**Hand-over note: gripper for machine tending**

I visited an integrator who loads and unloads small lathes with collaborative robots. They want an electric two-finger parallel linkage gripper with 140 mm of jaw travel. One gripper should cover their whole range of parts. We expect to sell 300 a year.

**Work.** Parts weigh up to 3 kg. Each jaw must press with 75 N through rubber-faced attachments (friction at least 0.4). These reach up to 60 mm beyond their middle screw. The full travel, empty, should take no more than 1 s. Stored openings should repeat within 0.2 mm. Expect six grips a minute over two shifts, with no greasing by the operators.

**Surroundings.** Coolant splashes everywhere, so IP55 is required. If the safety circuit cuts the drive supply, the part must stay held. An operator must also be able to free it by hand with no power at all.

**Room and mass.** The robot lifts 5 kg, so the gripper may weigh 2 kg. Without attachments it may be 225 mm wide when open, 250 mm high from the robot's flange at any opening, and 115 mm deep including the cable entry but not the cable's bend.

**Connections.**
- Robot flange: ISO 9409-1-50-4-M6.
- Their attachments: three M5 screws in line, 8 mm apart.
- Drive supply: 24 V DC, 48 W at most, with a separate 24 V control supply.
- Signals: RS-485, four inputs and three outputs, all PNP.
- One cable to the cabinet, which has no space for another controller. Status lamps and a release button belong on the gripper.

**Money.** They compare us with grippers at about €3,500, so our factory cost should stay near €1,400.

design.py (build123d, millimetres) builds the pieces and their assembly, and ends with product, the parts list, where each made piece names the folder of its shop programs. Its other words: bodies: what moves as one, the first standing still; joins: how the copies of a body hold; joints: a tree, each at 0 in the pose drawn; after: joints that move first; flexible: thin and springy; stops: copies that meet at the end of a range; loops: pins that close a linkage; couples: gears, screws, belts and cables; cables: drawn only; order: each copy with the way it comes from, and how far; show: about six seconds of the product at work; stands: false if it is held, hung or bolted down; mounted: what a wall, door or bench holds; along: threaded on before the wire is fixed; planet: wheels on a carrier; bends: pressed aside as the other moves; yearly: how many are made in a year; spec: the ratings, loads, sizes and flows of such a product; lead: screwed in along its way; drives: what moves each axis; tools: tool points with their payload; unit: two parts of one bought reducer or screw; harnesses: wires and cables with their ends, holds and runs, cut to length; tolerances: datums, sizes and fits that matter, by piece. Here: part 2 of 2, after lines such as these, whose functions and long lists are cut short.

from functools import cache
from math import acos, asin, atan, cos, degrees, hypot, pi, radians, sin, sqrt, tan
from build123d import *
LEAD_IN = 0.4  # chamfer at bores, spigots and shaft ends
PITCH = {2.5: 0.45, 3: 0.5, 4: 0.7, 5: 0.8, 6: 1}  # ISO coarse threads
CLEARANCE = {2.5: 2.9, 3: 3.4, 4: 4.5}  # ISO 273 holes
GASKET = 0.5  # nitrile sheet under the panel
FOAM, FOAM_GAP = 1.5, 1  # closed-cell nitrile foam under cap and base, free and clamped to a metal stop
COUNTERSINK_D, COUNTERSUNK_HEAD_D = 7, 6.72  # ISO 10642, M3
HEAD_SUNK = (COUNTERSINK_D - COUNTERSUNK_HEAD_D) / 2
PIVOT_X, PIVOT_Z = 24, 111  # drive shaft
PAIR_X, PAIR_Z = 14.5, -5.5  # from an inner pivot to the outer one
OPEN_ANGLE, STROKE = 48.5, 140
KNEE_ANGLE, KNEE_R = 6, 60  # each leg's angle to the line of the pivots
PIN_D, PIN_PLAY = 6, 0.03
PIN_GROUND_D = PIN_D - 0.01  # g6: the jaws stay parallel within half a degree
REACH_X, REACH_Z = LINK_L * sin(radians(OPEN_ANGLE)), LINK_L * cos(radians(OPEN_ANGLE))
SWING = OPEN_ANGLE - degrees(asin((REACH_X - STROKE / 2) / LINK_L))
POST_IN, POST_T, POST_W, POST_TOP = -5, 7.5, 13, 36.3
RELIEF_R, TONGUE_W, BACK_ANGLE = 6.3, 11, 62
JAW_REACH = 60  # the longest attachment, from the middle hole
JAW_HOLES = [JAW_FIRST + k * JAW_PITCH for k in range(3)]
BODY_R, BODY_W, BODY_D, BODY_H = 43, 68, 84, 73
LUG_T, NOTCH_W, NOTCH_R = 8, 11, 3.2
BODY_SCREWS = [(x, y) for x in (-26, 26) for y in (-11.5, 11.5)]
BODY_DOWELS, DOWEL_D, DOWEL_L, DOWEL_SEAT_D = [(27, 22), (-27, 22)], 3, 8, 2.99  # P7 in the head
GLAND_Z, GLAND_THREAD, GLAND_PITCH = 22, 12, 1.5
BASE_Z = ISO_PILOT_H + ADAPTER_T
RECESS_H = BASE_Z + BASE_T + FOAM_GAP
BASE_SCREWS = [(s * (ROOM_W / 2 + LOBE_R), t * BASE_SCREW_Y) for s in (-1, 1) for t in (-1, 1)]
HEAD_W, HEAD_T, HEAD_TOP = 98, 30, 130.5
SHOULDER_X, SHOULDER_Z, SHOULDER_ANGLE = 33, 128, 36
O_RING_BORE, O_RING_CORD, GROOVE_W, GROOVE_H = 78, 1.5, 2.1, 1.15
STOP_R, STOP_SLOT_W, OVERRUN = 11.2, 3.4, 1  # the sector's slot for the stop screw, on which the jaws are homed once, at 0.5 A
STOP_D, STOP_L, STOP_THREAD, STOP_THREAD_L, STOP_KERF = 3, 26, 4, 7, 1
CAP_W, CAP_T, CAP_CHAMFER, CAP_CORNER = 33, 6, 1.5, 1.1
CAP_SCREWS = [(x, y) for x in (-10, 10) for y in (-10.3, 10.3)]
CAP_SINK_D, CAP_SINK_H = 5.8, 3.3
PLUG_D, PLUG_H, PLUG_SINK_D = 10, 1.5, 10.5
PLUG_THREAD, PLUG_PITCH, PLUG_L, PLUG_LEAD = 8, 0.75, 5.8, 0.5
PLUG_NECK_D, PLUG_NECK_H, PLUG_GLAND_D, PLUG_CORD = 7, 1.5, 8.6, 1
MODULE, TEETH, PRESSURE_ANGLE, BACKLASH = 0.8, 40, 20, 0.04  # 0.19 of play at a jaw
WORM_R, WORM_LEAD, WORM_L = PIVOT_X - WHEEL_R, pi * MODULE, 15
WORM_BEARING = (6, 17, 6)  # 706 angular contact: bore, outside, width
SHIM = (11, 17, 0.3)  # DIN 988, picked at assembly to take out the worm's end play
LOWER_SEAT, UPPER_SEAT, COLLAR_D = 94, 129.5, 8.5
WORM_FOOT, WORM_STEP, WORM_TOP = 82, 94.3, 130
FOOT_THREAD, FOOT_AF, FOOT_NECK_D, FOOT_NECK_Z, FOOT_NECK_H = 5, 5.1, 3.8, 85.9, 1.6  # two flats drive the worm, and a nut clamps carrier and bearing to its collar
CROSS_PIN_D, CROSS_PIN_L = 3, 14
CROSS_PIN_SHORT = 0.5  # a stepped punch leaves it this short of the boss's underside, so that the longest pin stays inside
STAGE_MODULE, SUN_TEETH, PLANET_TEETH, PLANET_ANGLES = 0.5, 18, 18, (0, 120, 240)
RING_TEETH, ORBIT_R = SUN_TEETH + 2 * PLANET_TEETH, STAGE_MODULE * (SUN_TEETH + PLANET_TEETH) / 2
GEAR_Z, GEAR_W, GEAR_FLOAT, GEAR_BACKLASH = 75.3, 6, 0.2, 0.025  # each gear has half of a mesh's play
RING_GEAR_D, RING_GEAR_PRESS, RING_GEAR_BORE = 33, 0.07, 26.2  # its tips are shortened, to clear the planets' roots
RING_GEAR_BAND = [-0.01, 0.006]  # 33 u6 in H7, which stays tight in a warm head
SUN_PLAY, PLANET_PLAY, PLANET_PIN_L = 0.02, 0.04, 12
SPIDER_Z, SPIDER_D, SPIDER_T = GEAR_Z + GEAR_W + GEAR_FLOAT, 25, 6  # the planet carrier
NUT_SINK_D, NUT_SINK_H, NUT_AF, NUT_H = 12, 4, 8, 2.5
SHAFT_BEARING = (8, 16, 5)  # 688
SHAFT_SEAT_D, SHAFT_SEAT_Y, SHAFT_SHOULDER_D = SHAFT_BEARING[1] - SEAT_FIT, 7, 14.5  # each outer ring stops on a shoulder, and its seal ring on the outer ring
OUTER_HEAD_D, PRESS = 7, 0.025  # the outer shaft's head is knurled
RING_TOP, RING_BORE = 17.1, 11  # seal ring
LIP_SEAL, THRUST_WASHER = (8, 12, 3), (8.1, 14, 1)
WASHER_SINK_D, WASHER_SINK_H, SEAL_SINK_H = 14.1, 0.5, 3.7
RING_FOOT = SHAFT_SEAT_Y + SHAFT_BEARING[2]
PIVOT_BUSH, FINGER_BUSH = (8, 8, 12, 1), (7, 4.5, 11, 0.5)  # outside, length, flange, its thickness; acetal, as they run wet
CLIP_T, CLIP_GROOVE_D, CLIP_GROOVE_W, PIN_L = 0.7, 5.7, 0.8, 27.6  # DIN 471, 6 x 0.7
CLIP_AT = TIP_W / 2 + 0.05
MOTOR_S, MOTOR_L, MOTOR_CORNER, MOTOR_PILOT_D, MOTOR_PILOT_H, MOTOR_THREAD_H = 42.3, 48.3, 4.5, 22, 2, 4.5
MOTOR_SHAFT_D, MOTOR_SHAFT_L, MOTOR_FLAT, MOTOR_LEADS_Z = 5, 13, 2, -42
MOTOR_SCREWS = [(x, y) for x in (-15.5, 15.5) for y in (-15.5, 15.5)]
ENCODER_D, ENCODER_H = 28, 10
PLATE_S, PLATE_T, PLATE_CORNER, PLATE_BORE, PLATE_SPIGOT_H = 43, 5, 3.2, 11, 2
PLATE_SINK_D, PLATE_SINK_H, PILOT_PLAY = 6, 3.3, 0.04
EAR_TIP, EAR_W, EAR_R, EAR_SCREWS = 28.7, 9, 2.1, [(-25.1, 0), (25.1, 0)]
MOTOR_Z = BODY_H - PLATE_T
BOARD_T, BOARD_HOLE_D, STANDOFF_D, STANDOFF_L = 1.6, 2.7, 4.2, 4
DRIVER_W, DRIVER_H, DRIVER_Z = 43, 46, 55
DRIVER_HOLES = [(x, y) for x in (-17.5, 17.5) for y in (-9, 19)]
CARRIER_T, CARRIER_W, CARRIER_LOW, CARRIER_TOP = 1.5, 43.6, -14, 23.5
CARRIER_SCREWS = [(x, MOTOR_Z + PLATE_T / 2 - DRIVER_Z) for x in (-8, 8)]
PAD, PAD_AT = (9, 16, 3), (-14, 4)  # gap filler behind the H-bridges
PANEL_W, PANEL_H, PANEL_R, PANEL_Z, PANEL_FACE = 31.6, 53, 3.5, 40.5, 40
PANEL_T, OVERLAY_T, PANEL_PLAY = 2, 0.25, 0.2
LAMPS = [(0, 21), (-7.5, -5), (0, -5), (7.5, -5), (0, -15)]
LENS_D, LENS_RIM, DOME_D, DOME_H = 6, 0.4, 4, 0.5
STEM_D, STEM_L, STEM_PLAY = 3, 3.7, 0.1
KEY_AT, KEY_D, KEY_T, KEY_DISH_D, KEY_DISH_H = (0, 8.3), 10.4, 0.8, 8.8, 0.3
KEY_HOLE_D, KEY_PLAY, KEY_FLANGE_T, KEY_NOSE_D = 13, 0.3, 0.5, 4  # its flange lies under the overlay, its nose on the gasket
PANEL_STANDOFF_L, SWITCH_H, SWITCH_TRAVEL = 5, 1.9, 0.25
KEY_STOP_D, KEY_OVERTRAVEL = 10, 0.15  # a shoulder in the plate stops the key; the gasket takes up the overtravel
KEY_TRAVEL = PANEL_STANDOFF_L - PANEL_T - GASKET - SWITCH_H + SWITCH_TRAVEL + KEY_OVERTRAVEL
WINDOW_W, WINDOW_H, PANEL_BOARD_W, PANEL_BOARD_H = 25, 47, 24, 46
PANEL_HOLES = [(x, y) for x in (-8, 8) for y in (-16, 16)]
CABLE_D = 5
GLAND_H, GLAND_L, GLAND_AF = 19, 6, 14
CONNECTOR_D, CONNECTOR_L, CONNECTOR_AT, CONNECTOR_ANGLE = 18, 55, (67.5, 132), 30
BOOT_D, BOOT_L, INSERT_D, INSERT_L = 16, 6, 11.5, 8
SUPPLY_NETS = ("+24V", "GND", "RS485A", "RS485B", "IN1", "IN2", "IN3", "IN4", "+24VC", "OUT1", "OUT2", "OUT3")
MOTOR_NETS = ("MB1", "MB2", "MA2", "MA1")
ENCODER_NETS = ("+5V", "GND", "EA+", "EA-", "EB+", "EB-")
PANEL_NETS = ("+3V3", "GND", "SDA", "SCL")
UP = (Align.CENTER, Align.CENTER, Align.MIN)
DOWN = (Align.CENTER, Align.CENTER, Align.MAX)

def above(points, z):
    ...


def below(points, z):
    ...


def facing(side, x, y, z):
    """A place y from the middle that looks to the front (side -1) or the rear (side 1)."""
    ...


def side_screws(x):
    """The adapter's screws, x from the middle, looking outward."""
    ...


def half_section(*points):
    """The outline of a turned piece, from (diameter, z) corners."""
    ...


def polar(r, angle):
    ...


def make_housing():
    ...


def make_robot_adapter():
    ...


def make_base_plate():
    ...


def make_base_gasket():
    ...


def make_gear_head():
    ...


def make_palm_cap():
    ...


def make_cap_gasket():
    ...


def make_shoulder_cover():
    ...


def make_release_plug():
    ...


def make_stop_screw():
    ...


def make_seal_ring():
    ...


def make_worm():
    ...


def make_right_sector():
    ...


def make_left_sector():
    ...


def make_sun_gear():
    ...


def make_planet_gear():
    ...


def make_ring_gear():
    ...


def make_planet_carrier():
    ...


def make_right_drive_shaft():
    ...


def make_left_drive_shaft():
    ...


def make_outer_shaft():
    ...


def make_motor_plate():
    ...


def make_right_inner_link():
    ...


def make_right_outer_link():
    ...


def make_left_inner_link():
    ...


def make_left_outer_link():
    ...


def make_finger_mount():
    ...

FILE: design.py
def make_finger_pin():
    with BuildPart() as pin:
        Cylinder(PIN_GROUND_D / 2, PIN_L)
        chamfer(pin.edges().filter_by(GeomType.CIRCLE), LEAD_IN)
        with BuildSketch(Plane.XZ):  # DIN 471 grooves
            with Locations([(CLIP_GROOVE_D / 2, s * (CLIP_AT + CLIP_GROOVE_W / 2)) for s in (-1, 1)]):
                Rectangle(1, CLIP_GROOVE_W, align=(Align.MIN, Align.CENTER))
        revolve(axis=Axis.Z, mode=Mode.SUBTRACT)
    return pin.part


# ---------------------------------------------------------------- panel and boards

def make_panel_plate():
    with BuildPart() as plate:
        with BuildSketch():
            RectangleRounded(PANEL_W, PANEL_H, PANEL_R)
        extrude(amount=PANEL_T)
        for places, d in ((LAMPS, STEM_D), (PANEL_HOLES, STANDOFF_D)):
            with Locations(places):
                Hole(d / 2)
        with Locations((*KEY_AT, PANEL_T)):
            CounterBoreHole(KEY_STOP_D / 2, KEY_HOLE_D / 2, KEY_FLANGE_T + KEY_TRAVEL)
    return plate.part


def make_panel_overlay():
    with BuildPart() as overlay:
        with BuildSketch():
            RectangleRounded(PANEL_W, PANEL_H, PANEL_R)
            with Locations(LAMPS):
                Circle(STEM_D / 2 + STEM_PLAY, mode=Mode.SUBTRACT)
            with Locations(KEY_AT):
                Circle(KEY_D / 2 + KEY_PLAY, mode=Mode.SUBTRACT)
        extrude(amount=OVERLAY_T)
    return overlay.part


def make_panel_gasket():
    """Bonded to plate and housing; across the key's hole it is free, as the key's seal and spring."""
    with BuildPart() as gasket:
        with BuildSketch():
            RectangleRounded(PANEL_W, PANEL_H, PANEL_R)
            for places, d in ((LAMPS, STEM_D), (PANEL_HOLES, STANDOFF_D)):
                with Locations(places):
                    Circle(d / 2 + PANEL_PLAY, mode=Mode.SUBTRACT)
        extrude(amount=GASKET)
    return gasket.part


DOME_R = (DOME_D**2 / 4 + DOME_H**2) / (2 * DOME_H)


def make_lamp_lens():
    stem = (STEM_D - STEM_PLAY) / 2
    with BuildPart() as lens:
        with BuildSketch(Plane.XZ):
            with BuildLine():
                Polyline((0, LENS_RIM + DOME_H), (0, -STEM_L), (stem - LEAD_IN, -STEM_L), (stem, LEAD_IN - STEM_L), (stem, 0),
                         (LENS_D / 2, 0), (LENS_D / 2, LENS_RIM), (DOME_D / 2, LENS_RIM))
                RadiusArc((DOME_D / 2, LENS_RIM), (0, LENS_RIM + DOME_H), -DOME_R)
            make_face()
        revolve(axis=Axis.Z)
    return lens.part


def key_profile():
    """(diameter, z) from the nose out, z from the plate's face."""
    flange, top = KEY_HOLE_D - 2 * KEY_PLAY, OVERLAY_T + KEY_T
    return [(KEY_NOSE_D - 2 * LEAD_IN, -PANEL_T), (KEY_NOSE_D, LEAD_IN - PANEL_T), (KEY_NOSE_D, -KEY_FLANGE_T), (flange, -KEY_FLANGE_T), (flange, 0),
            (KEY_D, 0), (KEY_D, top)]


def make_release_key():
    with BuildPart() as key:
        revolve(half_section((0, -PANEL_T), *key_profile(), (0, OVERLAY_T + KEY_T)), Axis.Z)
        with Locations((0, 0, OVERLAY_T + KEY_T)):
            Hole(KEY_DISH_D / 2, KEY_DISH_H)
    return key.part


def bare_board(width, height, corner, holes):
    with BuildPart() as board:
        with BuildSketch():
            RectangleRounded(width, height, corner)
            with Locations(holes):
                Circle(BOARD_HOLE_D / 2, mode=Mode.SUBTRACT)
        extrude(amount=BOARD_T)
    return board.part


def make_panel_board():
    return bare_board(PANEL_BOARD_W, PANEL_BOARD_H, PANEL_R, PANEL_HOLES)


def make_driver_board():
    return bare_board(DRIVER_W, DRIVER_H, 1, DRIVER_HOLES)


def make_board_carrier():
    with BuildPart() as carrier:
        with BuildSketch():
            with Locations((0, (CARRIER_LOW + CARRIER_TOP) / 2)):
                RectangleRounded(CARRIER_W, CARRIER_TOP - CARRIER_LOW, 2)
        extrude(amount=CARRIER_T)
        for places, d in ((DRIVER_HOLES, STANDOFF_D), (CARRIER_SCREWS, CLEARANCE[2.5])):
            with Locations(places):
                Hole(d / 2)
    return carrier.part


# ---------------------------------------------------------------- bought parts

def make_motor():
    with BuildPart() as motor:
        Box(MOTOR_S, MOTOR_S, MOTOR_L, align=DOWN)
        chamfer(motor.edges().filter_by(Axis.Z), MOTOR_CORNER)
        Cylinder(MOTOR_PILOT_D / 2, MOTOR_PILOT_H, align=UP)
        Hole(MOTOR_SHAFT_D / 2 + 0.05)
        with Locations(MOTOR_SCREWS):
            Hole(3 / 2, MOTOR_THREAD_H)
    return motor.part


def make_motor_shaft():
    with BuildPart() as shaft:
        with Locations((0, 0, MOTOR_SHAFT_L)):
            Cylinder(MOTOR_SHAFT_D / 2, MOTOR_SHAFT_L + MOTOR_L + ENCODER_H - 3, align=DOWN)
        chamfer(shaft.edges().filter_by(GeomType.CIRCLE), LEAD_IN)
        with Locations((MOTOR_FLAT, 0, GEAR_Z - MOTOR_Z)):
            Box(MOTOR_SHAFT_D, MOTOR_SHAFT_D, MOTOR_SHAFT_L, align=(Align.MIN, Align.CENTER, Align.MIN), mode=Mode.SUBTRACT)
    return shaft.part


def make_encoder():
    with BuildPart() as encoder:
        Cylinder(ENCODER_D / 2, ENCODER_H, align=DOWN)
        chamfer(encoder.edges().sort_by(Axis.Z)[0], 1)
        Box(12, ENCODER_D / 2 + 0.5, ENCODER_H - 2, align=(Align.CENTER, Align.MIN, Align.MAX))  # its socket
        Hole(MOTOR_SHAFT_D / 2 + 0.05, ENCODER_H - 2)
    return encoder.part


def make_ring(bore, outside, width):
    with BuildPart() as ring:
        Cylinder(outside / 2, width, align=UP)
        Hole(bore / 2)
    return ring.part


def make_inner_ring(bore, outside, width):
    return make_ring(bore, bore + 0.32 * (outside - bore), width)


def make_outer_ring(bore, outside, width):
    with BuildPart() as ring:
        Cylinder(outside / 2, width, align=UP)
        chamfer(ring.edges().filter_by(GeomType.CIRCLE), 0.3)
        Hole((bore + 0.32 * (outside - bore)) / 2 + 0.03)
    return ring.part


def make_lip_seal():
    shaft, outside, width = LIP_SEAL
    with BuildPart() as seal:
        revolve(half_section((outside - 0.4, 0), (outside, 0.3), (outside, width), (outside - 1.4, width), (outside - 1.4, 1), (shaft + 1.7, 1),
                             (shaft + 0.8, width - 0.2), (shaft - 0.2, width - 0.6), (shaft + 0.7, 0)), Axis.Z)
    return seal.part


def make_bush(outside, length, flange, thick):
    with BuildPart() as bush:
        Cylinder(outside / 2, length - thick, align=DOWN)
        chamfer(bush.edges().sort_by(Axis.Z)[0], 0.3)
        Cylinder(flange / 2, thick, align=UP)
        Hole(PIN_D / 2 + 0.01)
    return bush.part


def make_circlip():
    """DIN 471, 6 x 0.7."""
    inner, lug, back, eye, gap, wide = CLIP_GROOVE_D / 2, 2.7, 1.3, 1.2, 0.8, 2.4
    across = (gap + wide) / 2
    with BuildPart() as clip:
        with BuildSketch():
            with Locations((0, 0.2 * back)):
                Circle(inner + 0.8 * back)
            with Locations((-across, -0.6 * inner), (across, -0.6 * inner)):
                Rectangle(wide, inner + lug, align=(Align.CENTER, Align.MAX))
            Circle(inner + lug, mode=Mode.INTERSECT)
            Circle(inner, mode=Mode.SUBTRACT)
            Rectangle(gap, inner + 2 * lug, align=(Align.CENTER, Align.MAX), mode=Mode.SUBTRACT)
            with Locations([(s * across, -sqrt((inner + lug - eye) ** 2 - across**2)) for s in (-1, 1)]):
                Circle(eye / 2, mode=Mode.SUBTRACT)
        extrude(amount=CLIP_T)
    return clip.part


def make_cross_pin():
    """ISO 8752."""
    with BuildPart() as pin:
        Cylinder(CROSS_PIN_D / 2, CROSS_PIN_L)
        chamfer(pin.edges().filter_by(GeomType.CIRCLE), 0.3)
        Hole(CROSS_PIN_D / 2 - 0.6)
        Box(CROSS_PIN_D, 0.36, CROSS_PIN_L, align=(Align.MIN, Align.CENTER, Align.CENTER), mode=Mode.SUBTRACT)
    return pin.part


def make_dowel(length):
    with BuildPart() as dowel:
        Cylinder(DOWEL_D / 2, length, align=UP)
        chamfer(dowel.edges().filter_by(GeomType.CIRCLE), 0.3)
    return dowel.part


def make_o_ring(bore, cord):
    with BuildPart() as ring:
        Torus((bore + cord) / 2, cord / 2)
    return ring.part


def make_cap_screw(d, length):
    """ISO 4762."""
    head, key = {3: (5.5, 2.5), 4: (7, 3)}[d]
    with BuildPart() as screw:
        revolve(half_section((0, -length), (0.76 * d, -length), (d, 0.12 * d - length), (d, 0), (head, 0), (head, 0.9 * d), (0.9 * head, d), (0, d)), Axis.Z)
        with BuildSketch(Plane.XY.offset(d)):
            RegularPolygon(key / 2, 6, major_radius=False)
        extrude(amount=-0.55 * d, mode=Mode.SUBTRACT)
    return screw.part


def make_button_screw(d, length):
    """ISO 7380."""
    head, high, key = {2.5: (4.7, 1.4, 1.5)}[d]
    with BuildPart() as screw:
        with BuildSketch(Plane.XZ):
            with BuildLine():
                Polyline((0.2 * head, high), (0, high), (0, -length), (0.38 * d, -length), (d / 2, 0.12 * d - length), (d / 2, 0), (head / 2, 0), (head / 2, 0.15 * high))
                RadiusArc((head / 2, 0.15 * high), (0.2 * head, high), -0.6 * head)
            make_face()
        revolve(axis=Axis.Z)
        with BuildSketch(Plane.XY.offset(high)):
            RegularPolygon(key / 2, 6, major_radius=False)
        extrude(amount=-0.6 * high, mode=Mode.SUBTRACT)
    return screw.part


def make_countersunk_screw(length):
    """ISO 10642, M3."""
    d, key = 3, 2
    with BuildPart() as screw:
        revolve(half_section((0, -length), (0.8 * d, -length), (d, 0.1 * d - length), (d, (d - COUNTERSUNK_HEAD_D) / 2), (COUNTERSUNK_HEAD_D, 0), (0, 0)), Axis.Z)
        with BuildSketch():
            RegularPolygon(key / 2, 6, major_radius=False)
        extrude(amount=-0.44 * d, mode=Mode.SUBTRACT)
    return screw.part


def make_worm_nut():
    """ISO 4035."""
    with BuildPart() as nut:
        with BuildSketch():
            RegularPolygon(NUT_AF / 2, 6, major_radius=False)
        extrude(amount=NUT_H)
        revolve(half_section((FOOT_THREAD, 0), (NUT_AF, 0), (NUT_AF + 1.25 * NUT_H, NUT_H / 2), (NUT_AF, NUT_H), (FOOT_THREAD, NUT_H)), Axis.Z, mode=Mode.INTERSECT)
    return nut.part


def make_thermal_pad():
    with BuildPart() as pad:
        Box(*PAD, align=UP)
    return pad.part


def make_cable_gland():
    # Its O-ring lies in a groove under the hexagon, and is left out
    with BuildPart() as gland:
        Cylinder(0.48 * GLAND_AF, GLAND_H, align=UP)
        fillet(gland.edges().sort_by(Axis.Z)[-1], 3)
        with BuildSketch(Plane.XY, Plane.XY.offset(6.5)):  # body and dome nut
            RegularPolygon(GLAND_AF / 2, 6, major_radius=False)
        extrude(amount=5)
        Cylinder(GLAND_THREAD / 2, GLAND_L, align=DOWN)
        Hole(CABLE_D / 2)
        Hole(CABLE_D / 2 + 1.2, GLAND_L)
    return gland.part


def make_connector_shell():
    """M16 cable socket: barrel, knurled sleeve and nose, along +Z from where the cable enters."""
    d, barrel, nose = CONNECTOR_D, CONNECTOR_D - 1, 14
    sleeve, knurl_l, front = 22, 22, CONNECTOR_L - 3
    with BuildPart() as shell:
        revolve(half_section((0, BOOT_L), (barrel - 1, BOOT_L), (barrel, BOOT_L + 0.5), (barrel, sleeve - 1), (barrel - 1, sleeve - 1), (barrel - 1, sleeve),
                             (d - 1, sleeve), (d, sleeve + 0.5), (d, front - 3), (d - 1.5, front), (nose, front), (nose, CONNECTOR_L),
                             (INSERT_D, CONNECTOR_L), (INSERT_D, CONNECTOR_L - INSERT_L), (0, CONNECTOR_L - INSERT_L)), Axis.Z)
        with BuildSketch(Plane.XY.offset(sleeve + 2)):
            with PolarLocations(d / 2, 36, start_angle=5):
                RegularPolygon(0.4, 4)
        extrude(amount=knurl_l, mode=Mode.SUBTRACT)
    return shell.part


def make_connector_boot():
    with BuildPart() as boot:
        Cylinder(BOOT_D / 2, BOOT_L, align=UP)
        fillet(boot.edges().sort_by(Axis.Z)[0], 1.5)
    return boot.part


def make_connector_insert():
    with BuildPart() as insert:
        Cylinder(INSERT_D / 2, INSERT_L, align=DOWN)
        for r, count in ((4.2, 9), (1.6, 3)):
            with PolarLocations(r, count):
                Hole(0.65, INSERT_L - 2)
    return insert.part


# ---------------------------------------------------------------- assembly

HANDS = (Rot(0, 0, 0), Rot(0, 0, 180))  # right, left
INNER = (PIVOT_X, PIVOT_Z)
OUTER = (PIVOT_X + PAIR_X, PIVOT_Z + PAIR_Z)
INNER_TIP = (INNER[0] + REACH_X, INNER[1] + REACH_Z)
OUTER_TIP = (OUTER[0] + REACH_X, OUTER[1] + REACH_Z)
CLIP_TURNS = (125, 65, 225, 135)
PANEL = Plane((0, -PANEL_FACE, PANEL_Z), x_dir=(1, 0, 0), z_dir=(0, -1, 0)).location
CARRIER = Plane((0, PLATE_S / 2, DRIVER_Z), x_dir=(-1, 0, 0), z_dir=(0, 1, 0)).location
CONNECTOR = Pos(*CONNECTOR_AT, CONNECTOR_D / 2) * Rot(0, 0, CONNECTOR_ANGLE) * Rot(90, 0, 0)


def on_pivot(pivot, turn=0, s=1):
    """On a pivot of the right (s 1) or left (s -1) finger, +Z to the front, +X turned up from the horizontal."""
    return Pos(s * pivot[0], 0, pivot[1]) * Rot(90, 0, turn)


def both_faces(y, *pivots):
    """Right then left, pivot by pivot, front then rear."""
    return [facing(side, s * x, y, z) for s in (1, -1) for x, z in pivots for side in (-1, 1)]


if __name__ == "__main__":
    rise = 90 - OPEN_ANGLE
    cover, finger, finger_pin, circlip = make_shoulder_cover(), make_finger_mount(), make_finger_pin(), make_circlip()
    outer_shaft, cross_pin = make_outer_shaft(), make_cross_pin()
    seal_ring, lip_seal, thrust_washer = make_seal_ring(), make_lip_seal(), make_ring(*THRUST_WASHER)
    pivot_bush, finger_bush = make_bush(*PIVOT_BUSH), make_bush(*FINGER_BUSH)
    shaft_inner, shaft_outer = make_inner_ring(*SHAFT_BEARING), make_outer_ring(*SHAFT_BEARING)
    worm_inner, worm_outer = make_inner_ring(*WORM_BEARING), make_outer_ring(*WORM_BEARING)
    stop_screw, dowel, shim = make_stop_screw(), make_dowel(DOWEL_L), make_ring(*SHIM)
    planet, planet_pin = make_planet_gear(), make_dowel(PLANET_PIN_L)
    carrier_standoff, panel_standoff = make_ring(2.5, STANDOFF_D, STANDOFF_L), make_ring(2.5, STANDOFF_D, PANEL_STANDOFF_L)
    m3x5, m3x10, m3x16, m4x12 = make_cap_screw(3, 5), make_cap_screw(3, 10), make_cap_screw(3, 16), make_cap_screw(4, 12)
    flush_screw, board_screw, carrier_screw = make_countersunk_screw(8), make_button_screw(2.5, 5), make_button_screw(2.5, 6)
    worm_seats = [Pos(0, 0, z) for z in (LOWER_SEAT, UPPER_SEAT - WORM_BEARING[2])]

    assembly = Compound(children=[
        make_gear_head(),  # Gear head-1
        make_housing(),  # Housing-1
        make_robot_adapter(),  # Robot adapter-1
        *[p * flush_screw for p in side_screws(BODY_W / 2 - HEAD_SUNK)],  # Adapter screw
        Pos(0, 0, BASE_Z) * make_base_plate(),  # Base plate-1
        Pos(0, 0, RECESS_H - (FOAM + FOAM_GAP) / 2) * make_base_gasket(),  # Base gasket-1
        *[p * flush_screw for p in below(BASE_SCREWS, BASE_Z + HEAD_SUNK)],  # Base screw
        *[p * m3x16 for p in below(BODY_SCREWS, BODY_H - LUG_T)],  # Housing screw
        *[p * dowel for p in above(BODY_DOWELS, BODY_H - DOWEL_L / 2)],  # Dowel
        Pos(0, 0, BODY_H + GROOVE_H / 2) * make_o_ring(O_RING_BORE, O_RING_CORD),  # Housing O-ring-1
        Pos(0, 0, HEAD_TOP) * make_palm_cap(),  # Palm cap-1
        Pos(0, 0, HEAD_TOP - (FOAM - FOAM_GAP) / 2) * make_cap_gasket(),  # Cap gasket-1
        *[p * m3x10 for p in above(CAP_SCREWS, HEAD_TOP + CAP_T - CAP_SINK_H)],  # Cap screw
        *[hand * Pos(0, 0, SHOULDER_Z) * cover for hand in HANDS],  # Shoulder cover
        Pos(0, 0, HEAD_TOP + CAP_T) * make_release_plug(),  # Release plug-1
        Pos(0, 0, HEAD_TOP + CAP_T - PLUG_H - PLUG_NECK_H / 2) * make_o_ring(PLUG_NECK_D, PLUG_CORD),  # Plug O-ring-1

        Pos(0, 0, MOTOR_Z) * make_motor_plate(),  # Motor plate-1
        *[p * m4x12 for p in below(EAR_SCREWS, MOTOR_Z)],  # Plate screw
        Pos(0, 0, MOTOR_Z) * make_motor(),  # Motor-1
        Pos(0, 0, MOTOR_Z) * make_motor_shaft(),  # Motor shaft-1
        Pos(0, 0, MOTOR_Z - MOTOR_L) * Rot(0, 0, 90) * make_encoder(),  # Encoder-1
        *[p * m3x5 for p in above(MOTOR_SCREWS, BODY_H - PLATE_SINK_H)],  # Motor screw
        Pos(0, 0, GEAR_Z) * make_sun_gear(),  # Sun gear-1
        *[Rot(0, 0, a) * Pos(ORBIT_R, 0, GEAR_Z) * Rot(0, 0, 180 / PLANET_TEETH) * planet for a in PLANET_ANGLES],  # Planet gear
        *[Pos(*polar(ORBIT_R, a), SPIDER_Z + SPIDER_T - PLANET_PIN_L) * planet_pin for a in PLANET_ANGLES],  # Planet pin
        Pos(0, 0, GEAR_Z) * Rot(0, 0, 180 / RING_TEETH) * make_ring_gear(),  # Ring gear-1
        Pos(0, 0, SPIDER_Z) * make_planet_carrier(),  # Planet carrier-1
        Pos(0, 0, SPIDER_Z + NUT_SINK_H - NUT_H) * make_worm_nut(),  # Worm nut-1
        Pos(0, 0, PIVOT_Z) * make_worm(),  # Worm-1
        *[p * worm_inner for p in worm_seats],  # Worm bearing inner ring
        *[p * worm_outer for p in worm_seats],  # Worm bearing outer ring
        Pos(0, 0, UPPER_SEAT) * shim,  # Shim-1

        HANDS[1] * on_pivot(INNER, 0, -1) * make_right_sector(),  # Right sector-1
        on_pivot(INNER, 0, -1) * make_left_sector(),  # Left sector-1
        *[facing(1, s * (PIVOT_X - STOP_R), HEAD_T / 2, PIVOT_Z) * stop_screw for s in (1, -1)],  # Stop screw
        on_pivot(INNER, rise - KNEE_ANGLE) * make_right_drive_shaft(),  # Right drive shaft-1
        on_pivot(INNER, KNEE_ANGLE - rise, -1) * make_left_drive_shaft(),  # Left drive shaft-1
        *[hand * Pos(PIVOT_X, 0, PIVOT_Z + CROSS_PIN_SHORT) * cross_pin for hand in HANDS],  # Cross pin
        *[p * shaft_inner for p in both_faces(SHAFT_SEAT_Y, INNER)],  # Shaft bearing inner ring
        *[p * shaft_outer for p in both_faces(SHAFT_SEAT_Y, INNER)],  # Shaft bearing outer ring
        *[p * seal_ring for p in both_faces(RING_TOP, INNER)],  # Seal ring
        *[p * lip_seal for p in both_faces(RING_TOP - SEAL_SINK_H, INNER)],  # Lip seal
        *[p * thrust_washer for p in both_faces(RING_TOP - WASHER_SINK_H, INNER)],  # Thrust washer

        on_pivot(INNER, rise) * make_right_inner_link(),  # Right inner link-1
        HANDS[1] * on_pivot(INNER, rise) * make_left_inner_link(),  # Left inner link-1
        on_pivot(OUTER, rise) * make_right_outer_link(),  # Right outer link-1
        HANDS[1] * on_pivot(OUTER, rise) * make_left_outer_link(),  # Left outer link-1
        *[on_pivot(OUTER, s * (rise + KNEE_ANGLE), s) * outer_shaft for s in (1, -1)],  # Outer shaft
        *[p * pivot_bush for p in both_faces(HEAD_T / 2, OUTER)],  # Pivot bush
        *[hand * on_pivot(INNER_TIP) * finger for hand in HANDS],  # Finger mount
        *[p * finger_bush for p in both_faces(TONGUE_W / 2, INNER_TIP, OUTER_TIP)],  # Finger bush
        *[on_pivot(tip, 0, s) * finger_pin for s in (1, -1) for tip in (INNER_TIP, OUTER_TIP)],  # Finger pin
        *[p * Rot(0, 0, CLIP_TURNS[k // 2]) * circlip for k, p in enumerate(both_faces(CLIP_AT, INNER_TIP, OUTER_TIP))],  # Circlip

        CARRIER * make_board_carrier(),  # Board carrier-1
        *[CARRIER * p * carrier_screw for p in above(CARRIER_SCREWS, CARRIER_T)],  # Carrier screw
        *[CARRIER * p * carrier_standoff for p in above(DRIVER_HOLES, 0)],  # Carrier standoff
        CARRIER * Pos(*PAD_AT, CARRIER_T) * make_thermal_pad(),  # Thermal pad-1
        CARRIER * Pos(0, 0, STANDOFF_L) * make_driver_board(),  # Driver board-1
        *[CARRIER * p * board_screw for p in above(DRIVER_HOLES, STANDOFF_L + BOARD_T)],  # Board screw
        PANEL * Pos(0, 0, -PANEL_T - GASKET) * make_panel_gasket(),  # Panel gasket-1
        PANEL * Pos(0, 0, -PANEL_T) * make_panel_plate(),  # Panel plate-1
        PANEL * make_panel_overlay(),  # Panel overlay-1
        PANEL * Pos(*KEY_AT) * make_release_key(),  # Release key-1
        *[PANEL * p * make_lamp_lens() for p in above(LAMPS, OVERLAY_T)],  # Lamp lens
        *[PANEL * p * panel_standoff for p in below(PANEL_HOLES, 0)],  # Panel standoff
        PANEL * Pos(0, 0, -PANEL_STANDOFF_L - BOARD_T) * make_panel_board(),  # Panel board-1
        *[PANEL * p * board_screw for p in below(PANEL_HOLES, -PANEL_STANDOFF_L - BOARD_T)],  # Board screw
        facing(1, 0, BODY_D / 2, GLAND_Z) * make_cable_gland(),  # Cable gland-1
        CONNECTOR * make_connector_shell(),  # Connector shell-1
        CONNECTOR * make_connector_boot(),  # Connector boot-1
        CONNECTOR * Pos(0, 0, CONNECTOR_L) * make_connector_insert(),  # Connector insert-1
    ])


# ---------------------------------------------------------------- product

def copies(name, *numbers):
    return [f"{name}-{n}" for n in numbers]


def made(material, finish, *names, **more):
    return {name: {"folder": name.lower().replace(" ", "_"), "material": material, "finish": finish, **more} for name in names}


def put(names, way, travel):
    return {"put": [names] if isinstance(names, str) else names, "from": way, "travel": travel}


def bearing(name, n):
    return [f"{name} bearing inner ring-{n}", f"{name} bearing outer ring-{n}"]


def point(pivot, s):
    return [s * pivot[0], 0, pivot[1]]


def along_arms(s):
    return point(polar(1, 90 - OPEN_ANGLE - KNEE_ANGLE), s)


def wires(nets, size, colours, amps):
    return [[net, f"board.{n}", f"unit.{n}", f"{size} {colour}", amps] for n, (net, colour) in enumerate(zip(nets, colours), 1)]


SUPPLY_COLOURS = ("red", "black", "white", "brown", "green", "yellow", "grey", "pink", "blue", "violet", "orange", "white-green")
POWER_CORES = {"+24V": (0.34, 2), "GND": (0.34, 2), "+24VC": (0.08, 0.2)}  # mm2, amps
SUPPLY_CORES = [(net, colour, *POWER_CORES.get(net, (0.08, 0.05))) for net, colour in zip(SUPPLY_NETS, SUPPLY_COLOURS)]
TOP, BOTTOM, FRONT, REAR = [0, 0, 1], [0, 0, -1], [0, -1, 0], [0, 1, 0]
THREE, FOUR = (1, 2, 3), (1, 2, 3, 4)
SIDES = (("right", 1, 1), ("left", -1, 2))  # name, sign of x, number of its copies
BLACK = "black anodised aluminium"
MOTOR = "NEMA 17 stepper motor 42 x 48.3, 2 A, 0.63 N m, D shaft 5 cut to 13, with line-driver encoder of 2500 lines"
ANGULAR = "angular contact ball bearing 706, 6 x 17 x 6, sealed"
SOCKET = "M16 cable socket plug, 12 contacts, 60 V 3 A, IP67"


def finger_bodies(side, s, n):
    name = side.capitalize()
    return {
        f"{side} inner link": [f"{name} inner link-1", f"{name} sector-1", f"{name} drive shaft-1", f"Cross pin-{n}", f"Finger pin-{2 * n - 1}",
                               *copies("Shaft bearing inner ring", 2 * n - 1, 2 * n), *copies("Circlip", 4 * n - 3, 4 * n - 2)],
        f"{side} outer link": [f"{name} outer link-1", f"Outer shaft-{n}", f"Finger pin-{2 * n}", *copies("Circlip", 4 * n - 1, 4 * n)],
        f"{side} finger": [f"Finger mount-{n}", *copies("Finger bush", *range(4 * n - 3, 4 * n + 1))],
    }


def gear_steps(side, s, n):
    name, front, rear = side.capitalize(), 2 * n - 1, 2 * n
    return [
        {"put": [f"{name} sector-1"], "path": [[-3 * s, 0, 0], [0, 0, 40]]},
        *[step for k, way in ((front, FRONT), (rear, REAR)) for step in (
            put(bearing("Shaft", k), way, 30), put(f"Seal ring-{k}", way, 30), put(f"Lip seal-{k}", way, 30), put(f"Thrust washer-{k}", way, 30),
            put(f"Pivot bush-{k}", way, 30))],
        put(f"{name} inner link-1", along_arms(s), 60),
        put(f"{name} drive shaft-1", REAR, 60),
        put(f"Cross pin-{n}", TOP, 40),
    ]


def finger_steps(side, s, n):
    name, first = side.capitalize(), 4 * n - 3
    return [
        put(f"{name} outer link-1", along_arms(s), 60),
        put(f"Outer shaft-{n}", REAR, 60),
        {"group": f"{side} finger", "steps": [{"put": [f"Finger mount-{n}"]}, put(copies("Finger bush", first, first + 2), FRONT, 20),
                                              put(copies("Finger bush", first + 1, first + 3), REAR, 20)]},
        put(f"@{side} finger", TOP, 40),
        put(copies("Finger pin", 2 * n - 1, 2 * n), FRONT, 40),
        put(copies("Circlip", first, first + 2), FRONT, 10), put(copies("Circlip", first + 1, first + 3), REAR, 10),
    ]


product = {
    "name": "Two-finger parallel linkage gripper, 140 mm, IP55",
    "yearly": 300,  # an estimate
    "pieces": {
        **made("aluminium 6061-T6", BLACK, "Gear head", "Housing", "Base plate", "Shoulder cover", "Seal ring"),
        **made("aluminium 7075-T6", BLACK, "Right inner link", "Left inner link", "Right outer link", "Left outer link", "Finger mount", "Robot adapter"),
        **made("aluminium 6061-T6", "aluminium", "Motor plate"),
        **made("aluminium 5052-H32", "aluminium", "Board carrier", "Panel plate"),
        **made("case-hardening steel 16MnCr5", "ground steel", "Worm",
               threads=[{"male": True, "d": FOOT_THREAD, "pitch": PITCH[FOOT_THREAD], "from": [0, 0, WORM_FOOT - PIVOT_Z], "to": [0, 0, FOOT_NECK_Z - PIVOT_Z]}]),
        **made("alloy steel 42CrMo4", "steel", "Sun gear", "Ring gear", "Planet carrier"),
        **made("phosphor bronze", "bronze", "Right sector", "Left sector", "Planet gear"),
        **made("stainless steel 420", "stainless steel", "Right drive shaft", "Left drive shaft"),
        **made("stainless steel 420", "stainless steel", "Stop screw",
               threads=[{"male": True, "d": STOP_THREAD, "pitch": PITCH[STOP_THREAD], "from": [0, 0, 0], "to": [0, 0, -STOP_THREAD_L]}]),
        **made("stainless steel 303", "stainless steel", "Outer shaft", "Finger pin"),
        **made("aluminium 6061-T6", BLACK, "Palm cap",
               threads=[{"male": False, "d": PLUG_THREAD, "pitch": PLUG_PITCH, "from": [0, 0, CAP_T - PLUG_H - PLUG_NECK_H], "to": [0, 0, 0]}]),
        **made("stainless steel 303", "stainless steel", "Release plug",
               threads=[{"male": True, "d": PLUG_THREAD, "pitch": PLUG_PITCH, "from": [0, 0, -PLUG_H - PLUG_NECK_H], "to": [0, 0, -PLUG_L]}]),
        **made("foam", "black rubber", "Base gasket", "Cap gasket"),
        **made("rubber NBR", "black rubber", "Panel gasket"),
        **made("PET", "#3a3a3c plastic", "Panel overlay"),
        **made("acetal (POM)", "#4a4a4c plastic", "Release key"),
        **made("acrylic", "#b8b8b8 plastic", "Lamp lens"),
        **made("FR4", "green", "Driver board", "Panel board"),

        "Motor": {"bought": MOTOR, "material": "laminated steel", "finish": "black paint", "grams": 366,
                  "threads": [{"male": False, "d": 3, "pitch": PITCH[3], "from": [x, y, 0], "to": [x, y, -MOTOR_THREAD_H]} for x, y in MOTOR_SCREWS]},
        "Motor shaft": {"bought": MOTOR, "material": "stainless steel 303", "finish": "ground steel", "grams": 10},
        "Encoder": {"bought": MOTOR, "material": "PC", "finish": "black plastic", "grams": 20},
        "Planet pin": {"bought": "hardened dowel pin 3 m6 x 12, steel, ISO 8734", "material": "hardened steel, 60 HRC", "finish": "ground steel", "grams": 0.67},
        "Worm nut": {"bought": "ISO4035 M5"},
        "Worm bearing inner ring": {"bought": ANGULAR, "material": "bearing steel 100Cr6", "finish": "ground steel", "grams": 2},
        "Worm bearing outer ring": {"bought": ANGULAR, "material": "bearing steel 100Cr6", "finish": "ground steel", "grams": 4},
        "Shaft bearing inner ring": {"bought": "BEARING 688"},
        "Shaft bearing outer ring": {"bought": "BEARING 688"},
        "Lip seal": {"bought": "rotary shaft seal 8 x 12 x 3, nbr", "material": "rubber NBR", "finish": "black rubber", "grams": 0.4},
        "Thrust washer": {"bought": "polymer thrust washer 8 x 14 x 1", "material": "filled pa6 with solid lubricant", "finish": "dark grey plastic", "grams": 0.15},
        "Pivot bush": {"bought": "flanged plain bush 6 x 8 x 8, flange 12, plastic", "material": "acetal (POM) with solid lubricant", "finish": "dark grey plastic", "grams": 0.34},
        "Finger bush": {"bought": "flanged plain bush 6 x 7 x 4.5, flange 11, plastic", "material": "acetal (POM) with solid lubricant", "finish": "dark grey plastic", "grams": 0.1},
        "Circlip": {"bought": "shaft circlip DIN 471 6 x 0.7, groove 5.7 x 0.8, stainless", "material": "stainless spring steel 301", "finish": "stainless steel",
                    "grams": 0.14, "flexible": True},
        "Cross pin": {"bought": "slotted spring pin ISO 8752 3 x 14, heavy duty, 6.32 kN", "material": "spring steel", "finish": "oiled spring steel", "grams": 0.46},
        "Shim": {"bought": "shim ring DIN 988 11 x 17 x 0.3", "material": "spring steel", "finish": "ground steel", "grams": 0.3},
        "Dowel": {"bought": "ISO2338 3x8"},
        "Housing O-ring": {"bought": "ORING 78x1.5"},
        "Plug O-ring": {"bought": "ORING 7x1"},
        "Cap screw": {"bought": "ISO4762 M3x10", "material": "stainless steel 304", "finish": "blackened steel"},
        "Motor screw": {"bought": "ISO4762 M3x5"},
        "Plate screw": {"bought": "ISO4762 M4x12"},
        "Housing screw": {"bought": "ISO4762 M3x16"},
        "Base screw": {"bought": "ISO10642 M3x8", "material": "stainless steel 304", "finish": "blackened steel"},
        "Adapter screw": {"bought": "ISO10642 M3x8", "material": "stainless steel 304", "finish": "blackened steel"},
        "Board screw": {"bought": "ISO7380 M2.5x5"},
        "Carrier screw": {"bought": "ISO7380 M2.5x6"},
        "Carrier standoff": {"bought": "STANDOFF M2.5x4"},
        "Panel standoff": {"bought": "STANDOFF M2.5x5"},
        "Thermal pad": {"bought": "self-adhesive thermal gap pad 9 x 16 x 3", "material": "silicone", "finish": "grey rubber", "grams": 1.5},
        "Cable gland": {"bought": "brass cable gland M12 x 1.5 with its O-ring, cable 3 to 6.5 mm, IP68", "material": "brass", "finish": "nickel-plated", "grams": 15,
                        "threads": [{"male": True, "d": GLAND_THREAD, "pitch": GLAND_PITCH, "from": [0, 0, 0], "to": [0, 0, -GLAND_L]}]},
        "Connector shell": {"bought": SOCKET, "material": "brass", "finish": "nickel-plated", "grams": 32},
        "Connector boot": {"bought": SOCKET, "material": "PA6", "finish": "black plastic", "grams": 1.5},
        "Connector insert": {"bought": SOCKET, "material": "PBT-GF30", "finish": "black plastic", "grams": 3},
    },
    # Finger pins, circlips and thrust washers are free to turn, and are counted with their link or the frame
    "bodies": {
        "frame": ["Gear head-1"],
        "worm": ["Worm-1", "Planet carrier-1", "Worm nut-1", *copies("Planet pin", *THREE), *copies("Worm bearing inner ring", 1, 2)],
        **{f"planet {n}": [f"Planet gear-{n}"] for n in THREE},
        "rotor": ["Motor shaft-1", "Sun gear-1"],
        "key": ["Release key-1"],
        **{name: body for side in SIDES for name, body in finger_bodies(*side).items()},
    },
    # Bushes, lip seals and spring pins come oversize and are drawn as fitted; the standoffs are self-clinching, and drawn without their heads
    # Screws in metal take threadlocker, which also seals the stop screws; it is no join here
    "joins": [
        *[[c, "Gear head-1", "press"] for c in (*copies("Dowel", 1, 2), *copies("Seal ring", *FOUR), *copies("Pivot bush", *FOUR),
                                                *copies("Shaft bearing outer ring", *FOUR), "Worm bearing outer ring-1", "Ring gear-1")],
        *[[c, "Planet carrier-1", "press"] for c in copies("Planet pin", *THREE)],
        ["Sun gear-1", "Motor shaft-1", "glue"],  # flats carry the torque here and in the inner links; retaining compound fills their play
        *[[f"{side.capitalize()} drive shaft-1", f"{side.capitalize()} inner link-1", "glue"] for side, _, _ in SIDES],
        *[[f"Cross pin-{n}", f"{side.capitalize()} {piece}-1", "press"] for side, _, n in SIDES for piece in ("sector", "drive shaft")],
        *[[f"Outer shaft-{n}", f"{side.capitalize()} outer link-1", "press"] for side, _, n in SIDES],
        *[[f"Lip seal-{n}", f"Seal ring-{n}", "press"] for n in FOUR],
        *[[f"Finger bush-{k + 1}", f"Finger mount-{k // 4 + 1}", "press"] for k in range(8)],
        *[[f"Shoulder cover-{n}", "Gear head-1", "glue"] for n in (1, 2)],  # in flange sealant, which also fills the gaps beside the crown; trapped under the cap
        *[[f"Carrier standoff-{n}", "Board carrier-1", "press"] for n in FOUR],
        *[[f"Panel standoff-{n}", "Panel plate-1", "press"] for n in FOUR],
        ["Thermal pad-1", "Board carrier-1", "glue"],
        ["Panel gasket-1", "Housing-1", "glue"], ["Panel plate-1", "Panel gasket-1", "glue"],
        ["Panel overlay-1", "Panel plate-1", "glue"],
        *[[c, "Panel plate-1", "glue"] for c in copies("Lamp lens", *FOUR, 5)],
    ],
    # The ring gear's fit carries the stage's reaction, and the seal rings' fit keeps water out
    "tolerances": {"Ring gear": {"features": [{"at": [(RING_GEAR_D + RING_GEAR_PRESS) / 2, 0, GEAR_W / 2], "size": RING_GEAR_BAND}]},
                   "Seal ring": {"features": [{"at": [(SHAFT_BEARING[1] + PRESS) / 2, 0, (RING_FOOT - RING_TOP) / 2], "size": "js7"}]}},
    # The hinges without a range follow grip: each pivot swings as far as it does, and the worm makes 6.5 turns
    "joints": [
        {"name": "grip", "type": "hinge", "on": "frame", "moves": "right inner link", "at": point(INNER, 1), "axis": FRONT, "range": [0, SWING]},
        {"name": "worm", "type": "hinge", "on": "frame", "moves": "worm", "at": [0, 0, PIVOT_Z], "axis": TOP},
        *[{"name": f"planet {n}", "type": "hinge", "on": "worm", "moves": f"planet {n}", "at": [*polar(ORBIT_R, a), GEAR_Z + GEAR_W / 2], "axis": TOP} for n, a in zip(THREE, PLANET_ANGLES)],
        {"name": "rotor", "type": "hinge", "on": "frame", "moves": "rotor", "at": [0, 0, MOTOR_Z], "axis": TOP},
        {"name": "left inner pivot", "type": "hinge", "on": "frame", "moves": "left inner link", "at": point(INNER, -1), "axis": REAR},
        *[{"name": f"{side} outer pivot", "type": "hinge", "on": "frame", "moves": f"{side} outer link", "at": point(OUTER, s), "axis": [0, -s, 0]} for side, s, _ in SIDES],
        *[{"name": f"{side} finger pivot", "type": "hinge", "on": f"{side} inner link", "moves": f"{side} finger", "at": point(INNER_TIP, s), "axis": [0, s, 0]} for side, s, _ in SIDES],
        {"name": "release", "type": "slide", "on": "frame", "moves": "key", "at": [KEY_AT[0], -PANEL_FACE, PANEL_Z + KEY_AT[1]], "axis": REAR, "range": [0, KEY_TRAVEL]},
    ],
    "stops": [{"joint": "release", "at": KEY_TRAVEL, "between": ["Release key-1", "Panel plate-1"]}],
    "bends": [["Panel gasket-1", "Release key-1"]],
    "loops": [{"between": [f"{side} finger", f"{side} outer link"], "at": point(OUTER_TIP, s), "axis": REAR} for side, s, _ in SIDES],
    "couples": [
        {"follows": "worm", "drive": "grip", "ratio": TEETH, "between": ["Worm-1", "Right sector-1"]},
        {"follows": "left inner pivot", "drive": "worm", "ratio": 1 / TEETH, "between": ["Left sector-1", "Worm-1"]},
        *[{"follows": f"planet {n}", "drive": "worm", "ratio": -RING_TEETH / PLANET_TEETH, "between": [f"Planet gear-{n}", "Ring gear-1"], "planet": True} for n in THREE],
        {"follows": "rotor", "drive": "worm", "ratio": 1 + RING_TEETH / SUN_TEETH, "between": ["Sun gear-1", "Planet gear-1"], "planet": True},
    ],
    # Ratio 4 x 40 = 160. Turning slowly at 2 A peak the motor gives 0.42 N m. With a flank friction of 0.15, as the worm comes to rest, the mesh passes 0.24,
    # and planets, bearings, seals and bushes 0.84: 0.42 x 160 x 0.2 = 13.4 N m for both shafts. Rated, 11.4 N m on 76 mm links is 75 N at each jaw, and takes 0.36 N m.
    # The speed is that of free travel: 2080 rpm closes the gap at 207 mm/s, and the controller slows to 22 mm/s to build up the grip.
    # The rated grip puts 420 N on 15 mm or more of contact line in each sector: 360 MPa in the bronze.
    "drives": [{"joint": "grip", "by": ["Motor-1", "Motor shaft-1"], "rated": 11.4, "peak": 13.4, "speed": 78}],
    "tools": [{"on": "Finger mount-1", "at": [INNER_TIP[0] + POST_IN, 0, INNER_TIP[1] + JAW_HOLES[1]], "payload_kg": 3}],
    # Rails, from the robot by the Supply cable: drive 24 V, 2 A at most, fused at 2.5 A; control 24 V, 0.2 A, fused at 0.5 A.
    # From either of them: 5 V, 0.1 A by the board's step-down converter, and 3.3 V, 0.1 A by its regulator.
    # Motor: two H-bridges, 2 A peak (1.4 A rms) while the jaws grip; then 0.5 A stays on, which holds the worm even without friction; Motor lead.
    # Encoder: 5 V and a line receiver, Encoder lead. Lamps and release switch: 3.3 V and I2C, Panel lead. Four inputs and three outputs: PNP, Supply cable.
    # Stop: the robot's safety output cuts the drive rail alone. The worm and the motor's geared detent keep the part held, and the encoder keeps its count.
    "harnesses": [
        {"name": "Motor lead", "after": "@drive",
         "ends": {"board": {"board": "Driver board-1", "ref": "J2"},
                  "unit": {"on": "Motor-1", "by": "lead", "at": [MOTOR_S / 2, 0, MOTOR_Z + MOTOR_LEADS_Z], "out": [1, 0, 0], "row": REAR, "pitch": 1.2}},
         "runs": [["unit", 55, [26, 2, 22], [22, 10, 19], [15, 20, 18], [14, 29, 20], "board"]],
         "wires": wires(MOTOR_NETS, "AWG24 PTFE", ("red", "blue", "green", "black"), 2)},
        {"name": "Encoder lead", "after": "@drive",
         "ends": {"board": {"board": "Driver board-1", "ref": "J3"},
                  "unit": {"on": "Encoder-1", "by": "JST GH 6", "at": [-ENCODER_D / 2 - 0.5, 0, MOTOR_Z - MOTOR_L - 4], "out": [-1, 0, 0], "row": REAR}},
         "runs": [["unit", 50, [-24, 3, 17], [-22, 11, 18], [-15, 20, 18], [-13, 29, 20], "board"]],
         "wires": wires(ENCODER_NETS, "AWG28", ("red", "black", "blue", "violet", "green", "yellow"), 0.05)},
        {"name": "Panel lead", "after": "@drive",
         "ends": {"board": {"board": "Driver board-1", "ref": "J4"}, "unit": {"board": "Panel board-1", "ref": "J1"}},
         "runs": [["unit", 90, [2, -27, 17], [12, -13, 15], [16.5, 0, 15], [12, 13, 15], [6, 22, 16], "board"]],
         "wires": wires(PANEL_NETS, "AWG28", ("red", "black", "blue", "yellow"), 0.03)},
        {"name": "Supply", "after": "Connector shell-1",
         "ends": {"board": {"board": "Driver board-1", "ref": "J1", "fitted_in_place": True},
                  "unit": {"by": "strip", "at": [0, BODY_D / 2 - 2, GLAND_Z], "along": FRONT},
                  "robot": {"on": "Connector insert-1", "drawn": "Connector boot-1", "by": "push-pull 12", "amps": 3, "mm2": 0.34,
                            "at": list(CONNECTOR.position), "out": [*polar(1, 90 + CONNECTOR_ANGLE), 0]}},
         "holds": {"gland": {"by": "Cable gland-1", "at": [0, BODY_D / 2 + GLAND_H / 2, GLAND_Z], "along": REAR}},
         "runs": [["board", 16.5, "unit", 11.5, "gland"],
                  {"via": ["gland", 303, [0, 82, 17], [-10, 92, 14], [-24, 91, 9], [-37, 79, 4], [-53, 79, 3], [-64, 90, 3], [-67, 111, 3], [-59, 137, 3],
                           [-38, 156, 3], [-5, 167, 3], [28, 167, 5], [55, 154, 9], "robot"], "dressed": True}],
         "wires": [[net, f"board.{n}", f"unit.{n}", f"{size} mm2 {colour}", amps] for n, (net, colour, size, amps) in enumerate(SUPPLY_CORES, 1)],
         "cables": [{"kind": "12x0.08 PUR cable, twisted pairs", "d": CABLE_D, "from": "unit", "to": "robot",
                     "cores": [[net, str(n), str(n), f"{colour} {size} mm2", amps] for n, (net, colour, size, amps) in enumerate(SUPPLY_CORES, 1)]}]},
    ],
    "order": [
        {"put": ["Gear head-1"]},
        put(copies("Dowel", 1, 2), BOTTOM, 15),
        put(bearing("Worm", 1), TOP, 50),
        *[step for side in SIDES for step in gear_steps(*side)],
        put(copies("Stop screw", 1, 2), REAR, 40),
        {**put("Worm-1", TOP, 50), "lead": WORM_LEAD, "at": [0, 0, PIVOT_Z]},
        # Grease for life: 6 g of polyglycol worm gear grease, NLGI 1, food grade H1, brushed into thread and teeth and packed round the mesh
        put(bearing("Worm", 2), TOP, 20), put("Shim-1", TOP, 20),
        put(copies("Shoulder cover", 1, 2), TOP, 15),
        put("Cap gasket-1", TOP, 15), put("Palm cap-1", TOP, 20), put(copies("Cap screw", *FOUR), TOP, 20),  # 0.6 N m, crosswise
        *[step for side in SIDES for step in finger_steps(*side)],
        put("Ring gear-1", BOTTOM, 20),
        {"group": "planet carrier", "steps": [{"put": ["Planet carrier-1"]}, put(copies("Planet pin", *THREE), BOTTOM, 15)]},
        put("@planet carrier", BOTTOM, 30), put("Worm nut-1", BOTTOM, 20),  # 3 N m, against a key in the worm's socket
        put(copies("Planet gear", *THREE), BOTTOM, 20),  # with 1 g of the same grease on pins and teeth
        {"group": "plug", "steps": [{"put": ["Release plug-1"]}, put("Plug O-ring-1", BOTTOM, 10)]},
        put("@plug", TOP, 15),
        {"group": "drive", "steps": [
            {"put": ["Motor-1", "Motor shaft-1", "Encoder-1"]},
            put("Sun gear-1", TOP, 20),
            put("Motor plate-1", TOP, 35), put(copies("Motor screw", *FOUR), TOP, 20),
            {"group": "carrier", "steps": [{"put": ["Board carrier-1"]}, put(copies("Carrier standoff", *FOUR), FRONT, 10), put("Thermal pad-1", REAR, 10)]},
            put("@carrier", REAR, 15), put(copies("Carrier screw", 1, 2), REAR, 15),
            put("Driver board-1", REAR, 15), put(copies("Board screw", *FOUR), REAR, 15)]},
        put("@drive", BOTTOM, 40), put(copies("Plate screw", 1, 2), BOTTOM, 70),
        put("Housing O-ring-1", BOTTOM, 70), put("Housing-1", BOTTOM, 75), put(copies("Housing screw", *FOUR), BOTTOM, 85),
        {"group": "panel", "steps": [
            {"put": ["Panel plate-1"]}, put(copies("Panel standoff", *FOUR), FRONT, 10), put("Panel gasket-1", REAR, 10),
            put("Release key-1", FRONT, 10), put("Panel overlay-1", FRONT, 10), put(copies("Lamp lens", *FOUR, 5), FRONT, 10),
            put("Panel board-1", REAR, 15), put(copies("Board screw", 5, 6, 7, 8), REAR, 15)]},
        put("@panel", FRONT, 25),
        put("Cable gland-1", REAR, 15),
        put(["Connector shell-1", "Connector boot-1", "Connector insert-1"], REAR, 20),
        put("Base gasket-1", BOTTOM, 15), put("Base plate-1", BOTTOM, 20), put(copies("Base screw", *FOUR), BOTTOM, 20),
        # The sealed gripper is run in for 500 grips at rising force; then its currents are calibrated on a load cell.
        put("Robot adapter-1", BOTTOM, 20),
        put(copies("Adapter screw", 1, 2, 3), [1, 0, 0], 15), put(copies("Adapter screw", 4, 5, 6), [-1, 0, 0], 15),
    ],
    "show": [{"light": True, "seconds": 0.5}, {"move": {"grip": SWING}, "seconds": 1.5}, {"move": {"grip": 15}, "seconds": 1.2},
             {"move": {"grip": 40}, "seconds": 1.2}, {"move": {"release": KEY_TRAVEL}, "seconds": 0.3}, {"move": {"grip": 0, "release": 0}, "seconds": 1.3}],
    "stands": False, "mounted": ["Robot adapter-1"],  # bolted to the robot's flange
    "spec": {
        "grams": 1600, "size": [202, None, None], "volts": 24, "watts": 48, "ip": 55,
        "mates": [["Robot adapter-1", "PCD 50"], ["Motor plate-1", "NEMA 17"]],
        "loads": [{"on": f"Finger mount-{n}", "newtons": 75, "way": [s, 0, 0], "at": [s * (INNER_TIP[0] + POST_IN), 0, INNER_TIP[1] + JAW_HOLES[1] + JAW_REACH]} for _, s, n in SIDES],
    },
}
